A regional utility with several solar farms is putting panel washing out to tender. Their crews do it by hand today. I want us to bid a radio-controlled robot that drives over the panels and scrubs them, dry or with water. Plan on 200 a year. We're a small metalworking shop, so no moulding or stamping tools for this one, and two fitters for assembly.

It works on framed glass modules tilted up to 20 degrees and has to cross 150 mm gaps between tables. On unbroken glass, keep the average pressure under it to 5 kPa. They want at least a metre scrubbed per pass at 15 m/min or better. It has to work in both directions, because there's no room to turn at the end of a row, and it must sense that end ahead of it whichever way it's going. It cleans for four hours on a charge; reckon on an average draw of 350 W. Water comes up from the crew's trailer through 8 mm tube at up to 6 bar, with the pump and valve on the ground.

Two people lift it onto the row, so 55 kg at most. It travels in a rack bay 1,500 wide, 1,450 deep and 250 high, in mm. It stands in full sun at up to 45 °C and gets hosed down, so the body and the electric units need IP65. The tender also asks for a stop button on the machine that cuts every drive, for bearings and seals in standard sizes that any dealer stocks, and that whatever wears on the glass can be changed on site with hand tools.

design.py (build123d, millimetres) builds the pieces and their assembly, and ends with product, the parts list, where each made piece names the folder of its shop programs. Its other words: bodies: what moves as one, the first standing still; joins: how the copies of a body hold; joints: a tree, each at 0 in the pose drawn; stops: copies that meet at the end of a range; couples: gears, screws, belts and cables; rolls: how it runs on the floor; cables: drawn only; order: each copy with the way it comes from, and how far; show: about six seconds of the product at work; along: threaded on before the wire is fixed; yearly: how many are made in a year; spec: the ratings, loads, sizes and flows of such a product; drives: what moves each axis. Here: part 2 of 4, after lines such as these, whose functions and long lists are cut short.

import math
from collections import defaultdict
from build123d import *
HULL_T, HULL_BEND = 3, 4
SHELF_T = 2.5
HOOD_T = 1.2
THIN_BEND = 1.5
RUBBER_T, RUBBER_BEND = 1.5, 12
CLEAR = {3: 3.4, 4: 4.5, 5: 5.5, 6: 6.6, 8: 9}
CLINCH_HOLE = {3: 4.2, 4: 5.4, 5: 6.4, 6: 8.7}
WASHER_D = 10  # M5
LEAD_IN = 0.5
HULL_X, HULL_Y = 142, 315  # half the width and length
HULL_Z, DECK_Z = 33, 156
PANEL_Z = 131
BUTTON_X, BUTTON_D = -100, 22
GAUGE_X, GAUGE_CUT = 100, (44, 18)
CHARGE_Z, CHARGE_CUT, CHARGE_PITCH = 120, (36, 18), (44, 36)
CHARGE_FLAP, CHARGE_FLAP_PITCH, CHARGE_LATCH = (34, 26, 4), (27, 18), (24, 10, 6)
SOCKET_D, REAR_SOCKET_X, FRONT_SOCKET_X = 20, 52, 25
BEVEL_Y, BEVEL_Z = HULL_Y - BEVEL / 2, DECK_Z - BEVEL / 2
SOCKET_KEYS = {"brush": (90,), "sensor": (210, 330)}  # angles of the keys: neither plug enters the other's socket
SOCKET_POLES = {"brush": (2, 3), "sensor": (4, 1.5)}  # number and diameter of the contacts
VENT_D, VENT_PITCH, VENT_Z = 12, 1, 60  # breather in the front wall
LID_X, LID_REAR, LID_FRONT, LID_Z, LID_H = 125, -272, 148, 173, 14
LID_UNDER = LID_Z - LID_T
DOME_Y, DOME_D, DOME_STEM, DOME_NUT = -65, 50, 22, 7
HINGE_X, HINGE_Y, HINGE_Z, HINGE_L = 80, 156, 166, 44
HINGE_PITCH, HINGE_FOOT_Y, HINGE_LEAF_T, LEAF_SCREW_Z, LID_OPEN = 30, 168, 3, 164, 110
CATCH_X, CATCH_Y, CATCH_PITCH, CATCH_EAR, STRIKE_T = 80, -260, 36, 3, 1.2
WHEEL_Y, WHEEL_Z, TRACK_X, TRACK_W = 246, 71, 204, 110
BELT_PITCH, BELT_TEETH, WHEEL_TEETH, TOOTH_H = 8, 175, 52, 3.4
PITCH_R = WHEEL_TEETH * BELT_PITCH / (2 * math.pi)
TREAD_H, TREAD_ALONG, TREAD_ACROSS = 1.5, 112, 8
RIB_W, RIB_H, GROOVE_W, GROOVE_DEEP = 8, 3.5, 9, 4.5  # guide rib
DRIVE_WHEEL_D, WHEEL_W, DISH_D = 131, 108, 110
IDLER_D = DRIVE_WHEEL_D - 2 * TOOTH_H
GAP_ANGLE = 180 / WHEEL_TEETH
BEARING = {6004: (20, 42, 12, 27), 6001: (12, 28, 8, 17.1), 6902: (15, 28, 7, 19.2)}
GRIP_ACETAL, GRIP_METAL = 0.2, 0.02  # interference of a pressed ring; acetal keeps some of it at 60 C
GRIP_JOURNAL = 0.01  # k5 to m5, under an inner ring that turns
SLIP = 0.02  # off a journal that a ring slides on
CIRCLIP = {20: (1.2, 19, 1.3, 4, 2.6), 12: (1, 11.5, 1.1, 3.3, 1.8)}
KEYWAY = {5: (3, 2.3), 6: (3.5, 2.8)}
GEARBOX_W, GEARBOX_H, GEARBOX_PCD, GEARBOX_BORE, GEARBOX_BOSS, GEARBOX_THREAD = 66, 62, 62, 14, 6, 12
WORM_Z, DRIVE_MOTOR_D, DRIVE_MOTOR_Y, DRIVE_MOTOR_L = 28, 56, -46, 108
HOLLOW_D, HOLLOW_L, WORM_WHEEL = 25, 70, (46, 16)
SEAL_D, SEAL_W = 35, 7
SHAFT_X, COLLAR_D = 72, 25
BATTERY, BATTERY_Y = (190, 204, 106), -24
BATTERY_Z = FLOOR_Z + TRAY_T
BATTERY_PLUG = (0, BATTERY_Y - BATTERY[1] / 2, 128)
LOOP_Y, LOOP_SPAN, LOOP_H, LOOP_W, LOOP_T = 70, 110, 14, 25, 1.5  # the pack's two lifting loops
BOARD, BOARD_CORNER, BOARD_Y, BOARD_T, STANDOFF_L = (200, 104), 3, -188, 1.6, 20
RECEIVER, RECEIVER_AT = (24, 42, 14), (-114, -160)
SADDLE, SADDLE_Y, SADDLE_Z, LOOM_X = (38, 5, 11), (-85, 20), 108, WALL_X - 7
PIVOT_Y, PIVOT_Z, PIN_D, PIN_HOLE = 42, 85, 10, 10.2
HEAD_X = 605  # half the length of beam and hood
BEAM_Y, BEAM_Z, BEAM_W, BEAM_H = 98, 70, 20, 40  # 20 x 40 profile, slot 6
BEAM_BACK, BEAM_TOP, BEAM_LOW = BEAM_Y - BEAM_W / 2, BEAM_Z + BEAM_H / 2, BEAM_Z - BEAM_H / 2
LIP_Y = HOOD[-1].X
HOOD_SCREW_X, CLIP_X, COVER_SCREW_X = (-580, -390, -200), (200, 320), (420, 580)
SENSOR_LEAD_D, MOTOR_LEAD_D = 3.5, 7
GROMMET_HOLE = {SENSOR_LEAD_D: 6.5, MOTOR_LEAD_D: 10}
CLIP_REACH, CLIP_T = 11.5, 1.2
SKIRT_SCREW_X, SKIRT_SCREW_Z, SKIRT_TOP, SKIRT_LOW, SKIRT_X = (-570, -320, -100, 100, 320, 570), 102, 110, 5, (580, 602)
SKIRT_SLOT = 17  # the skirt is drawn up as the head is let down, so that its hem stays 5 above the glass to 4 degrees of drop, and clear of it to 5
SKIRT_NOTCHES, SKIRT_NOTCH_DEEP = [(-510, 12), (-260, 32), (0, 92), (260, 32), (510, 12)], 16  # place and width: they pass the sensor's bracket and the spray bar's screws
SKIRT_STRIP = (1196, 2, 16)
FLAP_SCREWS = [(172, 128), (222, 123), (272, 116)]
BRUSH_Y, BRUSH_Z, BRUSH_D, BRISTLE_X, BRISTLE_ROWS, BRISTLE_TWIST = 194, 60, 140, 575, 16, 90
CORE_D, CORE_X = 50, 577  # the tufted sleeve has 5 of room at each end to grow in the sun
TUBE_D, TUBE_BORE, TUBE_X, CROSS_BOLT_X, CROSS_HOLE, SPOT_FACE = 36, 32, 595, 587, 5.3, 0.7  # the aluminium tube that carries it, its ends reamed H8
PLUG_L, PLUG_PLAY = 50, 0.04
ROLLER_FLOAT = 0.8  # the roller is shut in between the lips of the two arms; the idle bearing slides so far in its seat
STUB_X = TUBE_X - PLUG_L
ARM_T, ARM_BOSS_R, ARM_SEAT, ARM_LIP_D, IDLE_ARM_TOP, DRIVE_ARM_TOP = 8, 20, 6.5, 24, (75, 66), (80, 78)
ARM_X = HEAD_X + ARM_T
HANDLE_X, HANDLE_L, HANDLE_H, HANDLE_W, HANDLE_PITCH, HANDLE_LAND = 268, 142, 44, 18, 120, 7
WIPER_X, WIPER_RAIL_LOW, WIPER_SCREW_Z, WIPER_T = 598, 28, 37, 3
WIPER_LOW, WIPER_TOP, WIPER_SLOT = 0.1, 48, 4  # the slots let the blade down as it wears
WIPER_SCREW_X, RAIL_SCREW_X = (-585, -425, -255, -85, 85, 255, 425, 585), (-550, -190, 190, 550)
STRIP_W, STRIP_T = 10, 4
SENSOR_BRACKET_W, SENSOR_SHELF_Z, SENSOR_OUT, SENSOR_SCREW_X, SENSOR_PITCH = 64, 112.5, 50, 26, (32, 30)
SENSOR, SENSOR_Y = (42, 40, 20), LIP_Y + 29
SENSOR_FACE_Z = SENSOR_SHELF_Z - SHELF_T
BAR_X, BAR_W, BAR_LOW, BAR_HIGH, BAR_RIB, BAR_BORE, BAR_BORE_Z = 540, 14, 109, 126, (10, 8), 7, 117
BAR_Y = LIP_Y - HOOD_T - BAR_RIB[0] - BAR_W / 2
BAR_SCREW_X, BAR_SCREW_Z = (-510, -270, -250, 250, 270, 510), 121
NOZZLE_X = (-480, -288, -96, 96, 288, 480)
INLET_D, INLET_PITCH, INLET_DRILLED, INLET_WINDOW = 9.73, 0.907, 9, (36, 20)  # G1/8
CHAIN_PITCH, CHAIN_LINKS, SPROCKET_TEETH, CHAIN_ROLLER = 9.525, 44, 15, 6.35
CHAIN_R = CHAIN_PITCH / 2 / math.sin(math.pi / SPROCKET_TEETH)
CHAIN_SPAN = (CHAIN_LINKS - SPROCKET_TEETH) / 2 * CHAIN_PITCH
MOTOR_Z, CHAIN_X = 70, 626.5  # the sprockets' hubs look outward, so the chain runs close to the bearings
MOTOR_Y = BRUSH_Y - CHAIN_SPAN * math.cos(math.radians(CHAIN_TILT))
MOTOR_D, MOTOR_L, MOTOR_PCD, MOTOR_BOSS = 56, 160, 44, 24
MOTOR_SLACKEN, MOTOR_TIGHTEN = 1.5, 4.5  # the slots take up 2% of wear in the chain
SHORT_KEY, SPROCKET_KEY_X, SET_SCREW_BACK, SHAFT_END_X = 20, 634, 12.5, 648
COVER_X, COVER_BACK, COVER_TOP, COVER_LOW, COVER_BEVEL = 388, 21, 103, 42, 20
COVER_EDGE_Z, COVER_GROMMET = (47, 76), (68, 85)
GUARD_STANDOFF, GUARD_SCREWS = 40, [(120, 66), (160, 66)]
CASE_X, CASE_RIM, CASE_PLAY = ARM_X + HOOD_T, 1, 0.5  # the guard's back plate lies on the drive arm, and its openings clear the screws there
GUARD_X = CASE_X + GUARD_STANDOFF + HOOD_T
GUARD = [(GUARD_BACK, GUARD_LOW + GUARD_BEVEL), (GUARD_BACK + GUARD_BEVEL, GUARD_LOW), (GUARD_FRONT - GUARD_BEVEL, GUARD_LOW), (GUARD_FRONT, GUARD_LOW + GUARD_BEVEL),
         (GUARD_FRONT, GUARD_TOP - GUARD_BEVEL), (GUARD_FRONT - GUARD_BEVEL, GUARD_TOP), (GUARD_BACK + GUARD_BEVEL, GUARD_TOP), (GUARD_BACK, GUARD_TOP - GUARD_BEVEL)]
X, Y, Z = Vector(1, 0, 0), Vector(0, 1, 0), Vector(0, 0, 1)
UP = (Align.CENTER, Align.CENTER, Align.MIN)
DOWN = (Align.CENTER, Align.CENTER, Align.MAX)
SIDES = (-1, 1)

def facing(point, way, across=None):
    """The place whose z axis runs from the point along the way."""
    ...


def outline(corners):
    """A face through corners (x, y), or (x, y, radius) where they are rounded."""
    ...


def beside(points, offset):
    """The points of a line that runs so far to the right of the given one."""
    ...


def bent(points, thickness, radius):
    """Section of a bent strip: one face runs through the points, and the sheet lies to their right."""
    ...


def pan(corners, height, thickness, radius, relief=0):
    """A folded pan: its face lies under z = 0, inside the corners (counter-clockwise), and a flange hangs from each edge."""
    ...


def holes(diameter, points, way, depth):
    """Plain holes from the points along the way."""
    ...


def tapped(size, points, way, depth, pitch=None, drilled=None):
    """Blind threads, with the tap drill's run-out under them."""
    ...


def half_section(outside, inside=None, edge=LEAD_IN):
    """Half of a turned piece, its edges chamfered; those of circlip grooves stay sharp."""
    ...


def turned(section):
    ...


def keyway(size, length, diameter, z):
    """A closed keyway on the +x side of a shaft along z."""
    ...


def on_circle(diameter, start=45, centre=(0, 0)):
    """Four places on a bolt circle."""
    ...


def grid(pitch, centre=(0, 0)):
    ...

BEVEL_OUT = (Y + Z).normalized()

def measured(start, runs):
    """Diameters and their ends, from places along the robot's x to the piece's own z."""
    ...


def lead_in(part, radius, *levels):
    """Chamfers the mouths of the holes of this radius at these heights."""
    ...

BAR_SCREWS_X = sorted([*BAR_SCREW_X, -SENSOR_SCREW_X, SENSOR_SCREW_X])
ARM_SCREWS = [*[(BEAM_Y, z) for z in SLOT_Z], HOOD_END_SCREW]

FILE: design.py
BAR_SECTION = [(BAR_Y - BAR_W / 2, BAR_LOW), (BAR_Y + BAR_W / 2, BAR_LOW), (BAR_Y + BAR_W / 2, BAR_SCREW_Z - BAR_RIB[1] / 2), (LIP_Y - HOOD_T, BAR_SCREW_Z - BAR_RIB[1] / 2),
               (LIP_Y - HOOD_T, BAR_SCREW_Z + BAR_RIB[1] / 2), (BAR_Y + BAR_W / 2, BAR_SCREW_Z + BAR_RIB[1] / 2), (BAR_Y + BAR_W / 2, BAR_HIGH), (BAR_Y - BAR_W / 2, BAR_HIGH)]
BAR_THREADS = {"screw": 8.5, "plug": 10, "nozzle": 7.5, "inlet": 7.5}


def make_spray_bar():
    """A hollow profile: G1/8 inlet, M6 nozzles and M8 x 1 end plugs."""
    with BuildPart() as bar:
        extrude(Plane.YZ * outline(BAR_SECTION), amount=BAR_X, both=True)
        holes(BAR_BORE, [(-BAR_X, BAR_Y, BAR_BORE_Z)], X, 2 * BAR_X)
        for s in SIDES:
            holes(8, [(s * BAR_X, BAR_Y, BAR_BORE_Z)], -s * X, BAR_THREADS["plug"])
        tapped(4, [(x, LIP_Y - HOOD_T, BAR_SCREW_Z) for x in BAR_SCREWS_X], -Y, BAR_THREADS["screw"])
        holes(6, [(x, BAR_Y, BAR_LOW) for x in NOZZLE_X], Z, BAR_THREADS["nozzle"])
        tapped(INLET_D, [(0, BAR_Y, BAR_HIGH)], -Z, BAR_THREADS["inlet"], INLET_PITCH, INLET_DRILLED)
    return bar.part


def make_sensor_bracket():
    with BuildPart() as bracket:
        section = bent([(LIP_Y + SENSOR_OUT, SENSOR_FACE_Z), (LIP_Y, SENSOR_FACE_Z), (LIP_Y, 2 * BAR_SCREW_Z - SENSOR_SHELF_Z - 2)], SHELF_T, SHELF_T)
        extrude(Plane.YZ * section, amount=SENSOR_BRACKET_W / 2, both=True)
        fillet(bracket.edges().filter_by(Axis.Z).group_by(Axis.Y)[-1], 5)
        fillet(bracket.edges().filter_by(Axis.Y).group_by(Axis.Z)[-1], 3)
        holes(CLEAR[4], [(s * SENSOR_SCREW_X, LIP_Y, BAR_SCREW_Z) for s in SIDES], Y, SHELF_T)
        holes(CLEAR[3], [(*p, SENSOR_FACE_Z) for p in grid(SENSOR_PITCH, (0, SENSOR_Y))], Z, SHELF_T)
    return bracket.part


# ---------------------------------------------------------------- head: skirts and wiper

SKIRT = [(-SKIRT_X[0], SKIRT_LOW), (SKIRT_X[0], SKIRT_LOW), (SKIRT_X[1], SKIRT_TOP), (-SKIRT_X[1], SKIRT_TOP)]


def make_skirt():
    """Hangs from the hood's lip, by the top end of its slots; its z axis points back at the hood."""
    with BuildPart() as skirt:
        with BuildSketch():
            add(outline(SKIRT))
            with Locations(*[(x, SKIRT_SCREW_Z - SKIRT_SLOT / 2) for x in SKIRT_SCREW_X]):
                SlotCenterToCenter(SKIRT_SLOT, CLEAR[4], rotation=90, mode=Mode.SUBTRACT)
            for x, width in SKIRT_NOTCHES:
                with Locations((x, SKIRT_TOP)):
                    RectangleRounded(width, 2 * SKIRT_NOTCH_DEEP, 4, mode=Mode.SUBTRACT)
        extrude(amount=RUBBER_T)
    return skirt.part


def make_skirt_strip():
    """Clamps the skirt to the hood's lip along its whole length."""
    thick = SKIRT_STRIP[1]
    with BuildPart() as strip:
        Box(*SKIRT_STRIP)
        holes(CLEAR[4], [(x, -thick / 2, 0) for x in SKIRT_SCREW_X], Y, thick)
    return strip.part


def flap(place, fixed, hanging, lean):
    """A flat rubber sheet whose fixed part has corners (y, z) on the hood's end. The arm or the glass bends the rest outward, which is drawn as one fold along x."""
    flat = lambda p: tuple((place.inverse() * Location((place.position.X, p[0], p[1]))).position)[:2]
    fold = Axis((0, 0, RUBBER_T + RUBBER_BEND), -X)
    start, end = hanging[0][0], hanging[-1][0]
    with BuildPart() as sheet:
        extrude(outline([(end, 0), (start, 0), *[(*flat(p), *p[2:]) for p in fixed]]), amount=RUBBER_T)
        revolve(Plane.XZ * outline([(start, 0), (end, 0), (end, RUBBER_T), (start, RUBBER_T)]), axis=fold, revolution_arc=lean)
        extrude(outline(hanging).rotate(fold, lean), amount=RUBBER_T)
        holes(CLEAR[4], [(*flat(p), 0) for p in FLAP_SCREWS], Z, RUBBER_T)
    return sheet.part


IDLE_FLAP = facing((-HEAD_X, LIP_Y, 101), -X, (-Y).rotate(Axis.X, -7))
DRIVE_FLAP = facing((HEAD_X, LIP_Y, BRUSH_Z - ARM_BOSS_R - 6), X, Y)
FLAP_TOP = [(LIP_Y, 131, 3), (177, 146, 10), (142, 134, 3)]


def make_idle_flap():
    return flap(IDLE_FLAP, FLAP_TOP, [(0, 0), (-8, -104, 3), (170, -130, 3), (146, 0)], 30)


def make_drive_flap():
    """Cut out round the drive arm; it spreads under the chain guard."""
    clear = ARM_BOSS_R + 3
    round_arm = [(142, BRUSH_Z + clear, 3), (BRUSH_Y + clear, BRUSH_Z + clear, clear - 1), (BRUSH_Y + clear, BRUSH_Z - clear, clear - 1), (LIP_Y - 150, BRUSH_Z - clear, 2)]
    return flap(DRIVE_FLAP, FLAP_TOP + round_arm, [(0, 0), (4, -50, 3), (-156, -50, 3), (-150, 0)], 70)


BLADE_Y = BEAM_BACK + HOOD_T


def make_wiper_rail():
    with BuildPart() as rail:
        extrude(Plane.YZ * bent([(BEAM_BACK, WIPER_RAIL_LOW), (BEAM_BACK, BEAM_LOW), (BEAM_BACK + BEAM_W - 1, BEAM_LOW)], HOOD_T, THIN_BEND), amount=WIPER_X, both=True)
        holes(CLEAR[5], [(x, BEAM_Y, BEAM_LOW) for x in RAIL_SCREW_X], -Z, HOOD_T)
        holes(CLEAR[4], [(x, BEAM_BACK, WIPER_SCREW_Z) for x in WIPER_SCREW_X], Y, HOOD_T)
    return rail.part


def make_wiper_blade():
    """A plain strip: it hangs straight, and the glass lays it over against either way of travel."""
    with BuildPart() as blade:
        with BuildSketch(Plane.XZ.offset(-BLADE_Y)):
            with Locations((0, WIPER_LOW)):
                Rectangle(2 * WIPER_X, WIPER_TOP - WIPER_LOW, align=(Align.CENTER, Align.MIN))
            with Locations(*[(x, WIPER_SCREW_Z + WIPER_SLOT / 2) for x in WIPER_SCREW_X]):
                SlotCenterToCenter(WIPER_SLOT, CLEAR[4], rotation=90, mode=Mode.SUBTRACT)
        extrude(amount=-WIPER_T)
    return blade.part


def make_wiper_strip():
    """Clamps the blade to the rail."""
    with BuildPart() as strip:
        Box(2 * WIPER_X, STRIP_T, STRIP_W)
        holes(4, [(x, -STRIP_T / 2, 0) for x in WIPER_SCREW_X], Y, STRIP_T)
    return strip.part


# ---------------------------------------------------------------- head: roller and its drive

MOTOR_HOLES = on_circle(MOTOR_PCD, centre=(MOTOR_Y, MOTOR_Z))
MOTOR_SLIDE, MOTOR_MIDDLE = MOTOR_SLACKEN + MOTOR_TIGHTEN, (MOTOR_Y + (MOTOR_SLACKEN - MOTOR_TIGHTEN) / 2, MOTOR_Z)
BRUSH_BEARING_X = HEAD_X + ARM_SEAT - BEARING[6902][2]
IDLE_BEARING_X = BRUSH_BEARING_X - ROLLER_FLOAT
COVER = [(BEAM_BACK + 17, BEAM_TOP + 2 * HOOD_T), (BEAM_BACK + 2, BEAM_TOP + 2 * HOOD_T), (BEAM_BACK + 2 - (COVER_TOP - BEAM_TOP - 2 * HOOD_T), COVER_TOP),
         (COVER_BACK + COVER_BEVEL, COVER_TOP), (COVER_BACK, COVER_TOP - COVER_BEVEL), (COVER_BACK, COVER_LOW)][::-1]
COVER_INSIDE = beside(COVER, HOOD_T)
ARM_BORE, IDLE_BORE, COVER_THREAD = BEARING[6902][1] - GRIP_METAL, BEARING[6902][1] + SLIP, 8.5  # N7 and H7 seats of the 6902
STUB_BORE = (25, 34)
STUB = [(TUBE_BORE - PLUG_PLAY, TUBE_X), (40, TUBE_X + 4)]
IDLE_STUB = (measured(STUB_X, [*STUB, (19, IDLE_BEARING_X), (15 + GRIP_JOURNAL, ARM_X - 1)]),)
DRIVE_STUB = (measured(STUB_X, [*STUB, (19, BRUSH_BEARING_X), (15 + GRIP_JOURNAL, ARM_X - 1), (15 - SLIP, SHAFT_END_X)]),)


def stub(runs):
    with BuildPart() as part:
        add(turned(half_section(*runs)))
        holes(STUB_BORE[0], [(0, 0, 0)], Z, STUB_BORE[1])
        holes(CROSS_HOLE, [(-TUBE_BORE / 2, 0, CROSS_BOLT_X - STUB_X)], X, TUBE_BORE)
    return part.part


def make_idle_stub():
    """Plugs the roller's tube and is held by a cross bolt."""
    return stub(IDLE_STUB)


def make_drive_stub():
    """Plugs the roller's tube and drives it by a cross bolt."""
    with BuildPart() as part:
        add(stub(DRIVE_STUB))
        add(keyway(5, SHORT_KEY, 15, SPROCKET_KEY_X - STUB_X), mode=Mode.SUBTRACT)
    return part.part


def arm(pad, top, bore, seat_z, way):
    """A bar from the given pad on the beam's end to a boss with the seat of a 6902."""
    with BuildPart() as part:
        with BuildSketch():
            add(outline([(BEAM_Y + 12, BEAM_TOP, 4), (BEAM_Y + 12, top[0], 4), (BRUSH_Y, top[1]), (BRUSH_Y, BRUSH_Z - ARM_BOSS_R), *pad]))
            with Locations((BRUSH_Y, BRUSH_Z)):
                Circle(ARM_BOSS_R)
                Circle(ARM_LIP_D / 2, mode=Mode.SUBTRACT)
        extrude(amount=ARM_T)
        holes(bore, [(BRUSH_Y, BRUSH_Z, seat_z)], way, ARM_SEAT)
        lead_in(part, bore / 2, seat_z)
        holes(CLEAR[5], [(*p, 0) for p in ARM_SCREWS], Z, ARM_T)
    return part.part


def make_idle_arm():
    return arm([(BEAM_BACK - 1, BEAM_LOW, 4), (BEAM_BACK - 1, BEAM_TOP, 4)], IDLE_ARM_TOP, IDLE_BORE, ARM_T, -Z)


def make_drive_arm():
    """The motor slides in its slots to tension the chain; an open spanner reaches its screws behind the chain."""
    back, low, high = COVER_BACK + HOOD_T, COVER_LOW - 2, COVER_TOP - 3
    pad = [(BEAM_BACK + 2, BEAM_LOW, 6), (BEAM_BACK - 8, low, 6), (back, low, 2), (back, COVER_TOP - COVER_BEVEL - 2, 3), (COVER_BACK + COVER_BEVEL, high, 6), (BEAM_BACK - 12, high, 6), (BEAM_BACK - 2, BEAM_TOP, 6)]
    with BuildPart() as part:
        add(arm(pad, DRIVE_ARM_TOP, ARM_BORE, 0, Z))
        with BuildSketch():
            with Locations(MOTOR_MIDDLE):
                SlotCenterToCenter(MOTOR_SLIDE, MOTOR_BOSS + 0.3)
            with Locations(*on_circle(MOTOR_PCD, centre=MOTOR_MIDDLE)):
                SlotCenterToCenter(MOTOR_SLIDE, 6)
        extrude(amount=ARM_T, mode=Mode.SUBTRACT)
        holes(4, [(*p, 0) for p in GUARD_SCREWS], Z, ARM_T)
        tapped(4, [(back, z, ARM_T / 2) for z in COVER_EDGE_Z], X, COVER_THREAD)
    return part.part


def make_motor_cover():
    with BuildPart() as cover:
        extrude(Plane.YZ.offset(COVER_X) * bent(COVER, HOOD_T, THIN_BEND), amount=ARM_X - COVER_X)
        holes(CLEAR[5], [(x, BEAM_Y, BEAM_TOP + HOOD_T) for x in COVER_SCREW_X], Z, HOOD_T)
        holes(CLEAR[4], [(HEAD_X + ARM_T / 2, COVER_BACK, z) for z in COVER_EDGE_Z], Y, HOOD_T)
    return cover.part


def make_motor_cover_end():
    foot, *corners = COVER_INSIDE[:4]
    front = BEAM_BACK - 0.5
    with BuildPart() as end:
        extrude(outline([(foot.X, foot.Y), *[(p.X, p.Y, THIN_BEND) for p in corners], (front, corners[-1].Y - (front - corners[-1].X)), (front, COVER_LOW, 3)]), amount=HOOD_T)
        holes(GROMMET_HOLE[MOTOR_LEAD_D], [(*COVER_GROMMET, 0)], Z, HOOD_T)
    return end.part


def make_guard_back():
    """Shuts the chain case against spray and fingers; the drive arm lies behind each of its openings."""
    rim, washer = beside([GUARD[-1], *GUARD, GUARD[0]], CASE_RIM)[1:-1], WASHER_D / 2 + CASE_PLAY
    window = MOTOR_PCD * math.sin(math.radians(45)) + 2 * washer
    with BuildPart() as back:
        with BuildSketch():
            add(outline([(p.X, p.Y, 4) for p in rim]))
            with Locations(MOTOR_MIDDLE):
                RectangleRounded(window + MOTOR_SLIDE, window, washer, mode=Mode.SUBTRACT)
        extrude(amount=HOOD_T)
        holes(ARM_LIP_D, [(BRUSH_Y, BRUSH_Z, 0)], Z, HOOD_T)
        holes(2 * washer, [(*p, 0) for p in ARM_SCREWS], Z, HOOD_T)
        holes(CLEAR[4], [(*p, 0) for p in GUARD_SCREWS], Z, HOOD_T)
    return back.part


def make_chain_guard():
    """Its rim stands on the back plate, and its open corners drain it."""
    with BuildPart() as guard:
        add(pan(GUARD, GUARD_X - CASE_X, HOOD_T, THIN_BEND, relief=1))
        holes(CLEAR[4], [(*p, 0) for p in GUARD_SCREWS], -Z, HOOD_T)
    return guard.part


# ---------------------------------------------------------------- bought: belt, chain, roller and motors

def belt_point(along, radius):
    """So far along the belt's pitch line from its foremost point, and so far from the wheels' centres."""
    quarter, run = math.pi / 2 * PITCH_R, 2 * WHEEL_Y
    along %= BELT_TEETH * BELT_PITCH
    turn = (min(along, quarter) + min(max(along - quarter - run, 0), 2 * quarter) + max(along - 3 * quarter - 2 * run, 0)) / PITCH_R
    centre = WHEEL_Y - min(max(along - quarter, 0), run) + min(max(along - 3 * quarter - run, 0), run)
    return (centre + radius * math.cos(turn), radius * math.sin(turn))


def make_track_belt():
    rows, columns, step = 2 * TREAD_ALONG, 2 * TREAD_ACROSS, BELT_TEETH * BELT_PITCH / (2 * TREAD_ALONG)
    node = lambda i, j: (*belt_point(i % rows * step, WHEEL_Z - TREAD_H * ((i + j + 1) % 2)), TRACK_W * (j / columns - 0.5))
    tread = [Face(Wire.make_polygon([node(i, j), node(i + a, j + b), node(i - b, j + a)]))
             for i in range(rows) for j in range((i + 1) % 2, columns + 1, 2) for a, b in ((1, 0), (0, 1), (-1, 0), (0, -1)) if 0 <= j + b <= columns and 0 <= j + a <= columns]
    land = DRIVE_WHEEL_D / 2 + 0.02
    tooth = [(-2.45, 0), (0, TOOTH_H), (2.45, 0)]
    teeth = [[belt_point(math.radians(GAP_ANGLE) * PITCH_R + k * BELT_PITCH + along, land - deep) for along, deep in tooth] for k in range(BELT_TEETH)]
    inside = [edge for before, arc in zip(teeth[-1:] + teeth, teeth) for edge in (Edge.make_line(before[-1], arc[0]), Edge.make_three_point_arc(*arc))]
    with BuildPart() as room:
        extrude(Face(Wire(inside)), amount=TRACK_W / 2, both=True)
        with BuildSketch():
            SlotCenterToCenter(2 * WHEEL_Y, 2 * WHEEL_Z)
            SlotCenterToCenter(2 * WHEEL_Y, IDLER_D - 2 * RIB_H, mode=Mode.SUBTRACT)
        extrude(amount=RIB_W / 2, both=True, mode=Mode.SUBTRACT)
    ends = room.faces().sort_by(Axis.Z)
    edges = [Face(Wire.make_polygon([node(i, j) for i in range(rows)]), [end.outer_wire()]) for j, end in ((0, ends[0]), (columns, ends[-1]))]
    with BuildPart() as belt:
        add(Solid(Shell(tread + edges + list(ends[1:-1]))), clean=False)
    return belt.part


def make_chain():
    """06B-1, closed round two sprockets at x = 0 and x = CHAIN_SPAN."""
    run, wrap = CHAIN_SPAN / CHAIN_PITCH, SPROCKET_TEETH / 2
    half = [Vector(min(k, run) * CHAIN_PITCH, 0) + Vector(0, CHAIN_R).rotate(Axis.Z, -180 * max(k - run, 0) / wrap) for k in range(CHAIN_LINKS // 2)]
    pins = half + [Vector(CHAIN_SPAN, 0) - p for p in half]
    links = [Location((p + q) / 2, math.degrees(math.atan2(q.Y - p.Y, q.X - p.X))) for p, q in zip(pins, pins[1:] + pins[:1])]
    with BuildPart() as chain:
        for first, inside, thick, high in ((0, 2.86, 1.4, 8.26), (1, 4.32, 1.05, 8)):
            with BuildSketch(*[Plane.XY.offset(s * (inside + thick / 2)) for s in SIDES]):
                with Locations(*links[first::2]):
                    SlotCenterToCenter(CHAIN_PITCH, high)
            extrude(amount=thick / 2, both=True)
        with Locations(*pins):
            Cylinder(CHAIN_ROLLER / 2, 5.72)
            Cylinder(3.28 / 2, 13.5)
    return chain.part


SPROCKET_T, SPROCKET_D, SPROCKET_HUB, SPROCKET_L = 5.3, 49.7, 34, 25


def make_sprocket():
    """06B-1, bore 15, keyway 5: a tooth gap, the keyway and the set screw lie along +x, the hub along +z."""
    seat, root, tip = 0.51 * CHAIN_ROLLER, SPROCKET_D / 2 - CHAIN_PITCH / 2, SPROCKET_D / 2
    with BuildPart() as sprocket:
        add(turned([(7.5, -SPROCKET_T / 2), (root, -SPROCKET_T / 2), (tip, 1.2 - SPROCKET_T / 2), (tip, SPROCKET_T / 2 - 1.2), (root, SPROCKET_T / 2), (SPROCKET_HUB / 2, SPROCKET_T / 2),
                    (SPROCKET_HUB / 2, SPROCKET_L - SPROCKET_T / 2), (7.5, SPROCKET_L - SPROCKET_T / 2)]))
        with BuildSketch(Plane.XY.offset(-SPROCKET_T / 2)):
            with PolarLocations(CHAIN_R, SPROCKET_TEETH):
                Circle(seat)
                Polygon((-1.2, -3), (3, -4.6), (3, 4.6), (-1.2, 3), align=None)
            with Locations((5, 0)):
                Rectangle(2 * (2.5 + KEYWAY[5][1]), 5)
        extrude(amount=SPROCKET_L, mode=Mode.SUBTRACT)
        holes(5, [(SPROCKET_HUB / 2, 0, SET_SCREW_BACK)], -X, SPROCKET_HUB / 2 - 7.5)
    return sprocket.part


def make_roller_tube():
    with BuildPart() as tube:
        add(turned(half_section([(TUBE_D, 2 * TUBE_X)], [(TUBE_BORE, 2 * TUBE_X)])).moved(Location((0, 0, -TUBE_X))))
        for z in (-CROSS_BOLT_X, CROSS_BOLT_X):
            holes(CROSS_HOLE, [(-TUBE_D / 2, 0, z)], X, TUBE_D)
            for side in SIDES:
                holes(11, [(side * (TUBE_D / 2 - SPOT_FACE), 0, z)], side * X, 2)
    return tube.part


def make_roller_core():
    """The tufted sleeve, which the brush's maker presses on the tube."""
    with BuildPart() as core:
        add(make_ring(TUBE_D, CORE_D, 2 * CORE_X).moved(Location((0, 0, -CORE_X))))
    return core.part


def make_bristles():
    root, tip = CORE_D / 2 + 1, BRUSH_D / 2 - 0.05
    row = [Vector(root, -0.8), Vector(tip, -0.8), Vector(tip, 0.8), Vector(root, 0.8)]
    star = outline([tuple(p.rotate(Axis.Z, k * 360 / BRISTLE_ROWS))[:2] for k in range(BRISTLE_ROWS) for p in row])
    with BuildPart() as bristles:
        add(Solid.extrude_linear_with_rotation(Face(star.outer_wire(), [Wire.make_circle(CORE_D / 2)]).moved(Location((0, 0, -BRISTLE_X))), (0, 0, -BRISTLE_X), (0, 0, 2 * BRISTLE_X), BRISTLE_TWIST))
        split(bisect_by=Plane.YZ.offset(0.05 - BRUSH_Z))
    return bristles.part


MOTOR_THREAD = 10


def make_brush_gearmotor():
    """Its face lies on z = 0 and the shaft points along +z."""
    with BuildPart() as motor:
        add(turned(half_section([(MOTOR_D - 8, 8), (MOTOR_D - 2, 104), (MOTOR_D - 6, 110), (MOTOR_D, MOTOR_L), (MOTOR_BOSS, MOTOR_L + 2)], edge=0.8)).moved(Location((0, 0, -MOTOR_L))))
        holes(15.1, [(0, 0, 2)], -Z, 22)
        holes(5, [(*p, 0) for p in on_circle(MOTOR_PCD)], -Z, MOTOR_THREAD)
    return motor.part


def make_brush_gearmotor_shaft():
    with BuildPart() as shaft:
        add(turned(half_section([(15, SHAFT_END_X - HEAD_X + 19.9)])).moved(Location((0, 0, -19.9))))
        add(keyway(5, SHORT_KEY, 15, SPROCKET_KEY_X - HEAD_X), mode=Mode.SUBTRACT)
    return shaft.part


def make_track_gearmotor():
    """Origin: the middle of its hollow shaft, which runs along x. Either side can face the wall; the motor points to -y."""
    end = DRIVE_MOTOR_Y - DRIVE_MOTOR_L
    with BuildPart() as motor:
        with BuildSketch(Plane.YZ):
            RectangleRounded(72, GEARBOX_H, 8)
        extrude(amount=GEARBOX_W / 2, both=True)
        add(turned(half_section([(BEARING[6004][1] - 0.08, GEARBOX_W + 2 * GEARBOX_BOSS)], edge=1)).moved(facing((-GEARBOX_W / 2 - GEARBOX_BOSS, 0, 0), X)))
        add(turned(half_section([(DRIVE_MOTOR_D - 4, 16), (DRIVE_MOTOR_D, DRIVE_MOTOR_L), (44, 36 - end)], edge=1)).moved(facing((0, end, WORM_Z), Y)))
        holes(HOLLOW_D + 0.1, [(-GEARBOX_W, 0, 0)], X, 2 * GEARBOX_W)
        holes(WORM_WHEEL[0] + 1, [(-WORM_WHEEL[1] / 2 - 0.05, 0, 0)], X, WORM_WHEEL[1] + 0.1)
        for s in SIDES:
            holes(32, [(s * HOLLOW_L / 2, 0, 0)], s * X, GEARBOX_BOSS)
            holes(5, [(s * GEARBOX_W / 2, *p) for p in on_circle(GEARBOX_PCD)], -s * X, GEARBOX_THREAD)
    return motor.part


def make_track_gearmotor_shaft():
    """The hollow shaft with its worm wheel."""
    with BuildPart() as shaft:
        add(turned(half_section([(HOLLOW_D, HOLLOW_L)], [(GEARBOX_BORE + 0.02, HOLLOW_L)])).moved(Location((0, 0, -HOLLOW_L / 2))))
        add(make_ring(HOLLOW_D, *WORM_WHEEL).moved(Location((0, 0, -WORM_WHEEL[1] / 2))))
        Box(GEARBOX_BORE / 2 + KEYWAY[5][1], 5, HOLLOW_L, align=(Align.MIN, Align.CENTER, Align.CENTER), mode=Mode.SUBTRACT)
    return shaft.part


# ---------------------------------------------------------------- bought: electrics and fittings
# Panel parts have the wall's outer face on z = 0 and reach into the hull along -z.

SOCKET_IN, SOCKET_OUT, PLUG_START, PLUG_SLEEVE, PLUG_END, LATCH_Z = 16, 20, 6, 44, 64, 27
BUTTON_IN, BUTTON_THREAD, GAUGE_IN, CHARGE_IN, CHARGE_T, DOME_THREAD, DOME_BASE = 40, 14, 24, 22, 3, 11, 9
PLUG_XT60, PLUG_IN = (16, 8, 16), 6


def stack(start, runs, edge=LEAD_IN):
    """A round part from (diameter, z where it ends), beginning at z = start."""
    with BuildPart() as part:
        add(turned(half_section(measured(start, runs), edge=edge)).moved(Location((0, 0, start))))
    return part.part


def socket_keys(use, grow):
    """The keys of a plug; grown, they are the ways in its socket."""
    with BuildSketch(mode=Mode.PRIVATE) as keys:
        for angle in SOCKET_KEYS[use]:
            with PolarLocations(SOCKET_D / 2, 1, start_angle=angle):
                Rectangle(3 + grow, 3 + grow)
    return keys.sketch


def make_socket(use):
    poles, contact = SOCKET_POLES[use]
    with BuildPart() as socket:
        add(stack(-SOCKET_IN, [(SOCKET_D, 0), (28, 4), (20, SOCKET_OUT)]))
        holes(14, [(0, 0, SOCKET_OUT)], -Z, 10)
        holes(contact, [(X * 3.5).rotate(Axis.Z, k * 360 / poles) + Z * SOCKET_OUT for k in range(poles)], -Z, 18)
        extrude(Plane.XY.offset(PLUG_START) * socket_keys(use, 0.3), amount=SOCKET_OUT, mode=Mode.SUBTRACT)
    return socket.part


def make_plug(use):
    with BuildPart() as plug:
        add(stack(PLUG_START, [(28, 22), (25, PLUG_SLEEVE)], 1))
        with BuildSketch(Plane.XY.offset(PLUG_START + 3)):
            with PolarLocations(14.6, 10):
                Circle(1.6)
        extrude(amount=10, mode=Mode.SUBTRACT)
        holes(19.96, [(0, 0, PLUG_START)], Z, SOCKET_OUT - PLUG_START)
        extrude(Plane.XY.offset(PLUG_START + 1) * socket_keys(use, 0), amount=SOCKET_OUT - PLUG_START - 1)
        add(make_plug_latch(), mode=Mode.SUBTRACT)
    return plug.part


def make_plug_latch():
    """The button that frees a plug."""
    with BuildPart() as latch:
        with BuildSketch(Plane(origin=(0, 12, LATCH_Z), x_dir=X, z_dir=Y)):
            RectangleRounded(9, 11, 3)
        extrude(amount=5.5)
        chamfer(latch.faces().sort_by(Axis.Y)[-1].edges(), 0.8)
    return latch.part


def make_plug_gland(lead):
    """Its fluted nut closes the insert on a lead of this diameter."""
    with BuildPart() as gland:
        add(stack(PLUG_SLEEVE, [(20, PLUG_END - 8), (14, PLUG_END)], 1.5))
        with BuildSketch(Plane.XY.offset(PLUG_SLEEVE)):
            RegularPolygon(10.5, 6, major_radius=False)
        extrude(amount=7)
        with BuildSketch(Plane.XY.offset(PLUG_SLEEVE + 7)):
            with PolarLocations(11, 6, start_angle=30):
                Circle(3)
        extrude(amount=PLUG_END - PLUG_SLEEVE, mode=Mode.SUBTRACT)
        holes(lead, [(0, 0, PLUG_END)], -Z, 10)
    return gland.part


def make_dust_cap():
    """Its eye sits on the socket; the cap hangs along -y."""
    drop = 42
    with BuildPart() as cap:
        with BuildSketch(Plane.XY.offset(4)):
            Circle(13)
            Rectangle(5, drop, align=(Align.CENTER, Align.MAX))
            Circle(9.9, mode=Mode.SUBTRACT)
        extrude(amount=1.5)
        with Locations((0, -drop, 4)):
            Cylinder(12.5, 11, align=UP)
        holes(20, [(0, -drop, 15)], -Z, 9)
    return cap.part


def make_panel_nut(thread, flats, height):
    with BuildPart() as nut:
        with BuildSketch():
            RegularPolygon(flats / 2, 6, major_radius=False)
            Circle(thread / 2, mode=Mode.SUBTRACT)
        extrude(amount=height)
    return nut.part


def make_button():
    with BuildPart() as button:
        add(stack(-BUTTON_IN, [(19, -BUTTON_THREAD), (BUTTON_D, 0), (25, 3)]))
        holes(19, [(0, 0, 3)], -Z, 6)
    return button.part


def make_button_cap():
    with BuildPart() as cap:
        add(stack(-3, [(18.9, 5), (22, 11)], 1.5))
    return cap.part


def make_gauge():
    with BuildPart() as gauge:
        with BuildSketch():
            RectangleRounded(GAUGE_CUT[0] + 4, GAUGE_CUT[1] + 4, 2)
        extrude(amount=2)
        with BuildSketch():
            RectangleRounded(GAUGE_CUT[0] - 0.3, GAUGE_CUT[1] - 0.3, 1)
        extrude(amount=-GAUGE_IN)
        with Locations((-4, 0, 2)):
            Box(32, 12, 1, mode=Mode.SUBTRACT)
        with Locations(*[(18, s * 5, 2) for s in SIDES]):
            Cylinder(2.5, 1, align=UP)  # its two keys
        for s in SIDES:  # the barbs of its two spring arms
            extrude(Plane.XZ * outline([(s * (GAUGE_CUT[0] / 2 - 1), -HULL_T - 0.05), (s * (GAUGE_CUT[0] / 2 + 0.6), -HULL_T - 0.05), (s * (GAUGE_CUT[0] / 2 - 1), -HULL_T - 8)]), amount=4, both=True)
    return gauge.part

def make_charge_socket():
    with BuildPart() as socket:
        with BuildSketch():
            RectangleRounded(CHARGE_PITCH[0] + 10, CHARGE_PITCH[1] + 10, 4)
        extrude(amount=CHARGE_T)
        with BuildSketch():
            RectangleRounded(*CHARGE_FLAP[:2], 3)
        extrude(amount=CHARGE_T + CHARGE_FLAP[2])
        with Locations((0, CHARGE_FLAP[1] / 2, CHARGE_T + CHARGE_FLAP[2] / 2)):
            Cylinder(2.5, 20, rotation=(0, 90, 0))
        with BuildSketch():
            RectangleRounded(CHARGE_CUT[0] - 0.6, CHARGE_CUT[1] - 0.6, 2)
        extrude(amount=-CHARGE_IN)
        holes(CLEAR[3], [(*p, 0) for p in grid(CHARGE_PITCH)], Z, CHARGE_T)
    return socket.part


def make_charge_latch():
    """Hooks over the flap's lower edge; it stands on the socket's flange."""
    wide, high, out = CHARGE_LATCH
    edge, flap = -CHARGE_FLAP[1] / 2, CHARGE_FLAP[2]
    with BuildPart() as latch:
        section = outline([(edge - high, 0), (edge, 0), (edge, flap), (edge + 1.5, flap), (edge + 1.5, out, 1), (edge - high, out, 3)])
        extrude(Plane.YZ * section, amount=wide / 2, both=True)
    return latch.part


def make_charge_flap_screw():
    """The head of one of the four screws that hold the flap's seal."""
    with BuildPart() as screw:
        add(turned([(0, 0), (2.2, 0), (2.2, 1.4, 1), (0, 1.4)]))
        for turn in (0, 90):
            with Locations(Location((0, 0, 0.6), turn)):
                Box(2.2, 0.6, 1, align=UP, mode=Mode.SUBTRACT)
    return screw.part


def make_dome():
    with BuildPart() as dome:
        with BuildSketch(Plane.XZ):
            with BuildLine():
                Polyline((DOME_D / 2 - 1, DOME_BASE), (DOME_D / 2, DOME_BASE - 1), (DOME_D / 2, 0), (DOME_STEM / 2, 0), (DOME_STEM / 2, -DOME_THREAD), (0, -DOME_THREAD), (0, DOME_BASE + DOME_D / 2 - 1))
                RadiusArc((0, DOME_BASE + DOME_D / 2 - 1), (DOME_D / 2 - 1, DOME_BASE), DOME_D / 2 - 1)
            make_face()
        revolve(axis=Axis.Z)
    return dome.part


def make_battery():
    with BuildPart() as battery:
        Box(*BATTERY, align=UP)
        fillet(battery.edges(), 4)
        with Locations(Vector(BATTERY_PLUG) - Vector(0, BATTERY_Y, BATTERY_Z)):
            Box(PLUG_XT60[0] - 0.04, 2 * PLUG_IN, PLUG_XT60[1] - 0.04, mode=Mode.SUBTRACT)
    return battery.part


def make_battery_loop():
    """Webbing, whose ends are taped down under the pack's sleeve."""
    foot, top = LOOP_SPAN / 2, LOOP_SPAN / 2 - LOOP_H
    with BuildPart() as loop:
        extrude(Plane.XZ * bent([(foot + 20, 0), (foot, 0), (top, LOOP_H), (-top, LOOP_H), (-foot, 0), (-foot - 20, 0)], LOOP_T, 8), amount=LOOP_W / 2, both=True)
    return loop.part


def make_vent():
    """A membrane under a slotted cap lets the hull breathe."""
    with BuildPart() as vent:
        add(stack(-7, [(VENT_D, 0), (15, 7)]))
        hexagon(16, 0, 3)
        holes(6, [(0, 0, -7)], Z, 9)
        holes(1.5, [(-8, 0, 4.5)], X, 16)
    return vent.part


def make_battery_plug():
    """XT60, keyed by its two bevels."""
    wide, high, long = PLUG_XT60
    bevel = 0.3 * high
    with BuildPart() as plug:
        extrude(outline([(-wide / 2, -high / 2), (wide / 2 - bevel, -high / 2), (wide / 2, bevel - high / 2), (wide / 2, high / 2 - bevel), (wide / 2 - bevel, high / 2), (-wide / 2, high / 2)]), amount=long)
    return plug.part


def make_receiver():
    with BuildPart() as receiver:
        Box(*RECEIVER, align=UP)
        fillet(receiver.edges().filter_by(Axis.Z), 2)
    return receiver.part


def make_edge_sensor():
    """Hangs under z = 0 and looks down through two transducers."""
    with BuildPart() as sensor:
        Box(*SENSOR, align=DOWN)
        fillet(sensor.edges().filter_by(Axis.Z), 4)
        with Locations(*[(s * 10, 0, -SENSOR[2]) for s in SIDES]):
            Cylinder(8, 3, align=DOWN)
        holes(3, [(*p, 0) for p in grid(SENSOR_PITCH)], -Z, 7)
    return sensor.part


def make_lid_hinge_base():
    """Origin: the middle of the hinge's axis, which runs along x."""
    drop, foot = HINGE_Z - DECK_Z, HINGE_FOOT_Y - HINGE_Y
    with BuildPart() as base:
        with BuildSketch(Plane.YZ):
            Circle(4.6)
            Rectangle(8, drop, align=(Align.CENTER, Align.MAX))
        extrude(amount=HINGE_L / 2, both=True)
        Box(20, 20, 30, mode=Mode.SUBTRACT)
        with BuildSketch(Plane.XY.offset(-drop)):
            with Locations((0, foot / 2 + 1)):
                RectangleRounded(HINGE_L, foot + 10, 2)
        extrude(amount=HINGE_LEAF_T)
        holes(CLEAR[4], [(s * HINGE_PITCH / 2, foot, -drop) for s in SIDES], Z, HINGE_LEAF_T)
        Cylinder(2, HINGE_L, rotation=(0, 90, 0))
    return base.part


def make_lid_hinge_leaf():
    """Its dog meets the base when the lid is open."""
    back, floor = LID_FRONT - HINGE_Y, DECK_Z + HINGE_LEAF_T - HINGE_Z
    with BuildPart() as leaf:
        with BuildSketch(Plane.YZ):
            Circle(4.6)
            Rectangle(-back, 7, align=(Align.MAX, Align.CENTER))
            add(outline([(2, floor), (5, floor), (3.5, -1), (0, -3)]).rotate(Axis.Z, LID_OPEN))
            Circle(2.02, mode=Mode.SUBTRACT)
        extrude(amount=9.9, both=True)
        with Locations((0, back + HINGE_LEAF_T / 2, 0)):
            Box(HINGE_L, HINGE_LEAF_T, 12)
        holes(3, [(s * HINGE_PITCH / 2, back, LEAF_SCREW_Z - HINGE_Z) for s in SIDES], Y, HINGE_LEAF_T)
    return leaf.part


def make_catch():
    """Its poles look up at the strike under the lid."""
    with BuildPart() as catch:
        with BuildSketch():
            RectangleRounded(CATCH_PITCH + 10, 14, 3)
        extrude(amount=CATCH_EAR)
        Box(24, 14, LID_UNDER - STRIKE_T - DECK_Z, align=UP)
        holes(CLEAR[3], [(s * CATCH_PITCH / 2, 0, 0) for s in SIDES], Z, CATCH_EAR)
    return catch.part


def make_strike():
    with BuildPart() as strike:
        with BuildSketch():
            RectangleRounded(CATCH_PITCH + 4, 12, 2)
        extrude(amount=STRIKE_T)
    return strike.part


def make_handle():
    """A bridge handle; its feet stand on y = 0 and it rises along -y."""
    half, grip = HANDLE_L / 2, 13
    with BuildPart() as handle:
        with BuildSketch():
            add(outline([(-half, 0), (3 - half, -HANDLE_H, 16), (half - 3, -HANDLE_H, 16), (half, 0)]))
            add(outline([(21 - half, 0), (24 - half, grip - HANDLE_H, 9), (half - 24, grip - HANDLE_H, 9), (half - 21, 0)]), mode=Mode.SUBTRACT)
        extrude(amount=HANDLE_W / 2, both=True)
        fillet(handle.edges().filter_by(lambda e: abs(e.center().Z) > HANDLE_W / 2 - 0.01 and e.center().Y < -0.01), 2.5)
        for wider, deep in ((6, 1.5), (3, 3)):  # the stepped finger recess on both faces
            recess = outline([(21 - wider / 2 - half, 0), (24 - wider / 2 - half, grip - wider - HANDLE_H, 10), (half - 24 + wider / 2, grip - wider - HANDLE_H, 10), (half - 21 + wider / 2, 0)])
            for s in SIDES:
                extrude(Plane.XY.offset(s * HANDLE_W / 2) * recess, amount=-s * deep, mode=Mode.SUBTRACT)
        holes(CLEAR[5], [(s * HANDLE_PITCH / 2, 0, 0) for s in SIDES], -Y, HANDLE_LAND)
        holes(9.5, [(s * HANDLE_PITCH / 2, -HANDLE_LAND, 0) for s in SIDES], -Y, HANDLE_H)
    return handle.part


PIN_L, PIN_EYE, PIN_RING = 20, 14.5, 10.5


def make_hinge_pin():
    """Clevis pin: its head lies under z = 0."""
    with BuildPart() as pin:
        add(stack(-4, [(18, 0), (PIN_D - 0.05, PIN_L)], 1))
        holes(3.2, [(-PIN_D / 2, 0, PIN_EYE)], X, PIN_D)
    return pin.part


def make_hinge_pin_ring():
    """A ring cotter; it hangs along -y."""
    with BuildPart() as ring:
        with Locations((0, 0.45 - PIN_RING, PIN_EYE)):
            Torus(PIN_RING, 0.75)
    return ring.part


FITTING_H, FITTING_THREAD, NOZZLE_THREAD, NOZZLE_H, BAR_PLUG_L, ORIFICE = 18.5, 6, 6, 8, 8, 1


def make_water_fitting():
    """Push-in fitting, G1/8 for 8 mm tube."""
    with BuildPart() as body:
        add(stack(-FITTING_THREAD, [(INLET_D, 0), (13.8, FITTING_H)]))
        with BuildSketch():
            RegularPolygon(7, 6, major_radius=False)
        extrude(amount=5)
        holes(6, [(0, 0, -FITTING_THREAD)], Z, FITTING_H)
        holes(8.2, [(0, 0, FITTING_H)], -Z, 16)
        holes(10, [(0, 0, FITTING_H)], -Z, 4.5)
        holes(11.2, [(0, 0, FITTING_H - 3)], -Z, 1.5)
    return body.part


def make_water_fitting_collar():
    with BuildPart() as collar:
        add(stack(FITTING_H - 4.5, [(11, FITTING_H - 3.1), (9.95, FITTING_H + 1), (15, FITTING_H + 3.5)], 0.3))
        holes(8.2, [(0, 0, 0)], Z, 2 * FITTING_H)
    return collar.part


def make_nozzle():
    """Flat fan, M6, a litre a minute at 3 bar."""
    with BuildPart() as nozzle:
        add(stack(-NOZZLE_THREAD, [(6, 0), (7, NOZZLE_H)]))
        with BuildSketch():
            RegularPolygon(4, 6, major_radius=False)
        extrude(amount=5)
        holes(3, [(0, 0, -NOZZLE_THREAD)], Z, NOZZLE_H)
        holes(ORIFICE, [(0, 0, 0)], Z, NOZZLE_H)
        with Locations((0, 0, NOZZLE_H)):
            Box(8, 1.5, 1.5, align=DOWN, mode=Mode.SUBTRACT)
    return nozzle.part


def make_grommet(bore):
    hole = GROMMET_HOLE[bore]
    with BuildPart() as grommet:
        add(stack(-HOOD_T - 1.8, [(hole + 3, -HOOD_T), (hole, 0), (hole + 3, 1.8)]))
        holes(bore + 0.1, [(0, 0, 2)], -Z, 6)
    return grommet.part


def make_cable_clip(lead):
    """P-clip: the cable runs along y over x = 0, and the screw is at +x."""
    inside = lead / 2
    with BuildPart() as clip:
        with BuildSketch(Plane.XZ):
            with Locations((0, inside + CLIP_T)):
                Circle(inside + CLIP_T)
            Rectangle(CLIP_REACH + 5.5, 2 * CLIP_T, align=(Align.MIN, Align.MIN))
            with Locations((0, inside + CLIP_T)):
                Circle(inside + 0.05, mode=Mode.SUBTRACT)
        extrude(amount=6, both=True)
        holes(5.3, [(CLIP_REACH, 0, 0)], Z, 2 * CLIP_T)
    return clip.part


def make_wire_saddle():
    """Sticks on z = 0; the leads run along y through its loop."""
    wide, long, high = SADDLE
    with BuildPart() as saddle:
        Box(wide + 6, 14, 1.5, align=UP)
        with BuildSketch(Plane.XZ):
            with Locations((0, 1.5 + high / 2)):
                RectangleRounded(wide + 3, high + 3, 3.5)
                RectangleRounded(wide, high, 2, mode=Mode.SUBTRACT)
        extrude(amount=long / 2, both=True)
    return saddle.part


# ---------------------------------------------------------------- bought: standard parts

KEY_FLATS = {3: 2.5, 4: 3, 5: 4, 6: 5, 8: 6}
CAP_HEAD = {3: 5.5, 4: 7, 5: 8.5, 6: 10, 8: 13}
BUTTON_HEAD = {3: (5.7, 1.65, 2), 4: (7.6, 2.2, 2.5), 5: (9.5, 2.75, 3), 6: (10.5, 3.3, 4)}
CLINCH_BODY = {4: (7.9, 2), 5: (8.7, 2)}
BLIND_NUT = {3: (6.35, 9.6, 5.3), 4: (6.35, 11.2, 7.1), 6: (11.1, 14.3, 7.8)}  # outside, height, full thread
SLOT_NUT = (5.8, 10, 3.1, 1.3)  # along and across the slot, under the lips, neck
HEXAGON_HEAD = {5: (8, 3.5), 6: (10, 4)}
STANDOFF_STUD, STOP_SCREW_L = 6, 16


def hexagon(flats, z, height, mode=Mode.ADD):
    with BuildPart(mode=Mode.PRIVATE) as prism:
        with BuildSketch(Plane.XY.offset(z)):
            RegularPolygon(flats / 2, 6, major_radius=False)
        extrude(amount=height)
    add(prism.part, mode=mode)


def make_cap_screw(size, length):
    with BuildPart() as screw:
        add(stack(-length, [(size, 0), (CAP_HEAD[size], size)], 0.08 * size))
        hexagon(KEY_FLATS[size], size, -0.55 * size, Mode.SUBTRACT)
    return screw.part


def make_button_screw(size, length):
    head, height, flats = BUTTON_HEAD[size]
    with BuildPart() as screw:
        with BuildSketch(Plane.XZ):
            with BuildLine():
                Polyline((head / 2, 0.15 * height), (head / 2, 0), (size / 2, 0), (size / 2, 0.1 * size - length), (0.4 * size, -length), (0, -length), (0, height), (0.6 * flats, height))
                RadiusArc((0.6 * flats, height), (head / 2, 0.15 * height), 0.6 * head)
            make_face()
        revolve(axis=Axis.Z)
        hexagon(flats, height, -0.6 * height, Mode.SUBTRACT)
    return screw.part


def make_hexagon_screw(size, length):
    """Threaded to the head."""
    with BuildPart() as screw:
        add(stack(-length, [(size, 1)]))
        hexagon(HEXAGON_HEAD[size][0], 0, HEXAGON_HEAD[size][1])
    return screw.part


def make_countersunk_screw(length):
    """M6."""
    with BuildPart() as screw:
        add(turned([(0, 0), (6.72, 0), (3, -3.72), (3, 0.6 - length), (2.4, -length), (0, -length)]))
        hexagon(4, 0, -2.5, Mode.SUBTRACT)
    return screw.part


def make_set_screw(size, length, flats):
    with BuildPart() as screw:
        add(stack(-length, [(size, 0)]))
        hexagon(flats, 0, -0.4 * length, Mode.SUBTRACT)
    return screw.part


def make_nut(size, flats, height, collar=0):
    with BuildPart() as nut:
        hexagon(flats, 0, height)
        if collar:
            Cylinder(flats / 2 - 0.3, height + collar, align=UP)
        holes(size, [(0, 0, 0)], Z, height + collar)
    return nut.part


def make_ring(bore, outside, height):
    with BuildPart() as ring:
        with BuildSketch():
            Circle(outside / 2)
            Circle(bore / 2, mode=Mode.SUBTRACT)
        extrude(amount=height)
    return ring.part


def make_inner_ring(number):
    bore, _, width, ring = BEARING[number]
    return turned(half_section([(ring, width)], [(bore, width)], 0.3))


def make_outer_ring(number):
    """With its balls and seals, which lie back from the faces."""
    _, outside, width, ring = BEARING[number]
    return turned(half_section([(outside, width)], [(outside - 0.35 * (outside - ring), 0.3), (ring + 0.1, width - 0.3), (outside - 0.35 * (outside - ring), width)], 0.3))


def make_seal():
    """Its open side, with the sprung lip, looks along +z, at the water."""
    lip, rim = COLLAR_D / 2, SEAL_D / 2 + 0.1
    return turned([(lip, 0.3), (lip + 1.2, 0), (rim - 0.6, 0), (rim, 0.7), (rim, SEAL_W), (rim - 1.6, SEAL_W), (rim - 1.6, 2), (lip + 2, 2), (lip + 2.2, 6.5), (lip + 1.4, 6.5), (lip, 5), (lip + 1.1, 2), (lip, 0.7)])


def make_o_ring(bore, cord):
    with BuildPart() as ring:
        Torus((bore + cord) / 2, cord / 2)
    return ring.part


def make_circlip(shaft):
    thick, groove, _, lug, back = CIRCLIP[shaft]
    with BuildPart() as ring:
        with BuildSketch():
            with Locations((0, 0.2 * back)):
                Circle(groove / 2 + 0.8 * back)
            Rectangle(0.58 * shaft, groove / 2 + lug, align=(Align.CENTER, Align.MAX))
            Circle(groove / 2 + lug, mode=Mode.INTERSECT)
            Circle(groove / 2, mode=Mode.SUBTRACT)
            Rectangle(0.18 * shaft, shaft, align=(Align.CENTER, Align.MAX), mode=Mode.SUBTRACT)
            with Locations(*[(s * 0.19 * shaft, -math.sqrt((groove / 2 + lug / 2) ** 2 - (0.19 * shaft) ** 2)) for s in SIDES]):
                Circle(lug / 4, mode=Mode.SUBTRACT)
        extrude(amount=thick)
    return ring.part


def make_key(size, length):
    with BuildPart() as key:
        with BuildSketch():
            SlotOverall(length, size)
        extrude(amount=size)
    return key.part


def make_clinch_nut(size):
    with BuildPart() as nut:
        Cylinder(CLINCH_BODY[size][0] / 2, CLINCH_BODY[size][1], align=UP)
        Cylinder(CLINCH_HOLE[size] / 2, 0.9, align=DOWN)
        holes(size, [(0, 0, -1)], Z, 6)
    return nut.part


def make_blind_nut(size):
    """A self-clinching nut with a closed end, which keeps the water out of the hull."""
    outside, height, thread = BLIND_NUT[size]
    with BuildPart() as nut:
        Cylinder(outside / 2, height, align=UP)
        Cylinder(CLINCH_HOLE[size] / 2, 1, align=DOWN)
        tapped(size, [(0, 0, -1)], Z, thread)
    return nut.part


def make_stud(size, length):
    with BuildPart() as stud:
        Cylinder(size / 2, length, align=UP)
        chamfer(stud.edges().sort_by(Axis.Z)[-1], 0.12 * size)
    return stud.part


def make_slot_nut():
    """Its shoulders bear under the slot's lips on z = 0; the slot runs along x."""
    along, across, under, neck = SLOT_NUT
    with BuildPart() as nut:
        extrude(Plane.YZ * outline([(-across / 2, 0), (-across / 2, 1.5 - under), (1.5 - across / 2, -under), (across / 2 - 1.5, -under), (across / 2, 1.5 - under), (across / 2, 0)]), amount=along / 2, both=True)
        Box(along, along, neck, align=UP)
        holes(5, [(0, 0, neck)], -Z, under + neck)
    return nut.part


def make_board_standoff():
    with BuildPart() as standoff:
        hexagon(7, 0, STANDOFF_L)
        holes(4, [(0, 0, 0)], Z, STANDOFF_L)
    return standoff.part


def make_guard_standoff():
    with BuildPart() as standoff:
        hexagon(7, 0, GUARD_STANDOFF)
        Cylinder(2, STANDOFF_STUD, align=DOWN)
        holes(4, [(0, 0, GUARD_STANDOFF)], -Z, 10)
    return standoff.part


# ---------------------------------------------------------------- where each copy goes, in the order of assembly

PLACES, BODIES, JOINS = defaultdict(list), defaultdict(list), []


def numbers(vector):
    return [round(v, 3) for v in vector]


def join(kind, copies, other):
    JOINS.extend([copy, other, kind] for copy in copies)


class Build:
    """A sub-assembly: it places copies in its frame and notes the steps that put them there."""

    def __init__(self, frame=Location(), body="hull"):
        self.frame, self.body, self.steps = frame, body, []

    def at(self, *point):
        return numbers((self.frame * Location(Vector(*point))).position)

    def way(self, way):
        return numbers((self.frame * Location(way)).position - self.frame.position)

    def aside(self, body=None):
        return Build(self.frame, body or self.body)

    def place(self, piece, *places, body=None):
        first = len(PLACES[piece]) + 1
        PLACES[piece] += [self.frame * place for place in places]
        copies = [f"{piece}-{first + k}" for k in range(len(places))]
        BODIES[body or self.body] += copies
        return copies

    def put(self, copies, way=None, travel=40, path=None, **words):
        if path:
            words["path"] = [self.way(move) for move in path]
        elif way:
            words.update({"from": self.way(way), "travel": travel})
        self.steps.append({"put": copies, **words})
        return copies

    def fit(self, piece, places, way=None, travel=40, body=None, **words):
        return self.put(self.place(piece, *places, body=body), way, travel, **words)

    def screw(self, piece, points, way, travel=30, **words):
        """Screws or nuts whose heads look along the way."""
        return self.fit(piece, [facing(p, way) for p in points], way, travel, **words)

    def bearing(self, number, place, way, inner, outer):
        """Its inner and its outer ring, on these two bodies."""
        return self.put(self.place(f"Bearing {number} inner ring", place, body=inner) + self.place(f"Bearing {number} outer ring", place, body=outer), way)

    def take(self, name, built, way=None, travel=100, **words):
        self.steps.append({"group": name, "steps": built.steps})
        self.put([f"@{name}"], way, travel, **words)


HERE = Location()
JOINTS, COUPLES, STOPS, DRIVES, CABLES, FLOWS, WHEELS = [], [], [], [], [], [], []


def hinge(name, on, at, axis, moves=None, **words):
    JOINTS.append({"name": name, "type": "hinge", "on": on, "moves": moves or name, "at": at, "axis": axis, **words})


def cable(diameter, colour, corners):
    """A cable through corners (body, point), which are rounded to a little over three diameters."""
    points = [Vector(*p) for _, p in corners]
    ways = [(b - a).normalized() for a, b in zip(points, points[1:])]
    through = [(corners[0][0], points[0], ways[0])]
    for (body, _), point, before, after in zip(corners[1:], points[1:], ways, ways[1:]):
        reach = 3.3 * diameter * math.tan(math.radians(before.get_angle(after)) / 2)
        through += [(body, point - before * reach, before), (body, point + after * reach, after)] if reach > 0.5 else [(body, point, after)]
    through.append((corners[-1][0], points[-1], ways[-1]))
    CABLES.append({"d": diameter, "finish": f"{colour} rubber", "through": [[body, numbers(point), numbers(way)] for body, point, way in through]})


SOCKETS = {"rear brush": facing((-REAR_SOCKET_X, -HULL_Y, PANEL_Z), -Y, X), "rear sensor": facing((REAR_SOCKET_X, -HULL_Y, PANEL_Z), -Y, X),
           "front brush": facing((FRONT_SOCKET_X, BEVEL_Y, BEVEL_Z), BEVEL_OUT, -X), "front sensor": facing((-FRONT_SOCKET_X, BEVEL_Y, BEVEL_Z), BEVEL_OUT, -X)}
CONNECTORS = {"brush": ("Socket", "Plug", "Plug gland", "Plug latch"), "sensor": ("Sensor socket", "Sensor plug", "Sensor plug gland", "Sensor plug latch")}
FITTED_SOCKETS = {}
ENDS = {"front": Location((0, HULL_Y, 0)), "rear": Location((0, -HULL_Y, 0), 180)}


def lifted(place, z):
    return place * Location((0, 0, z))
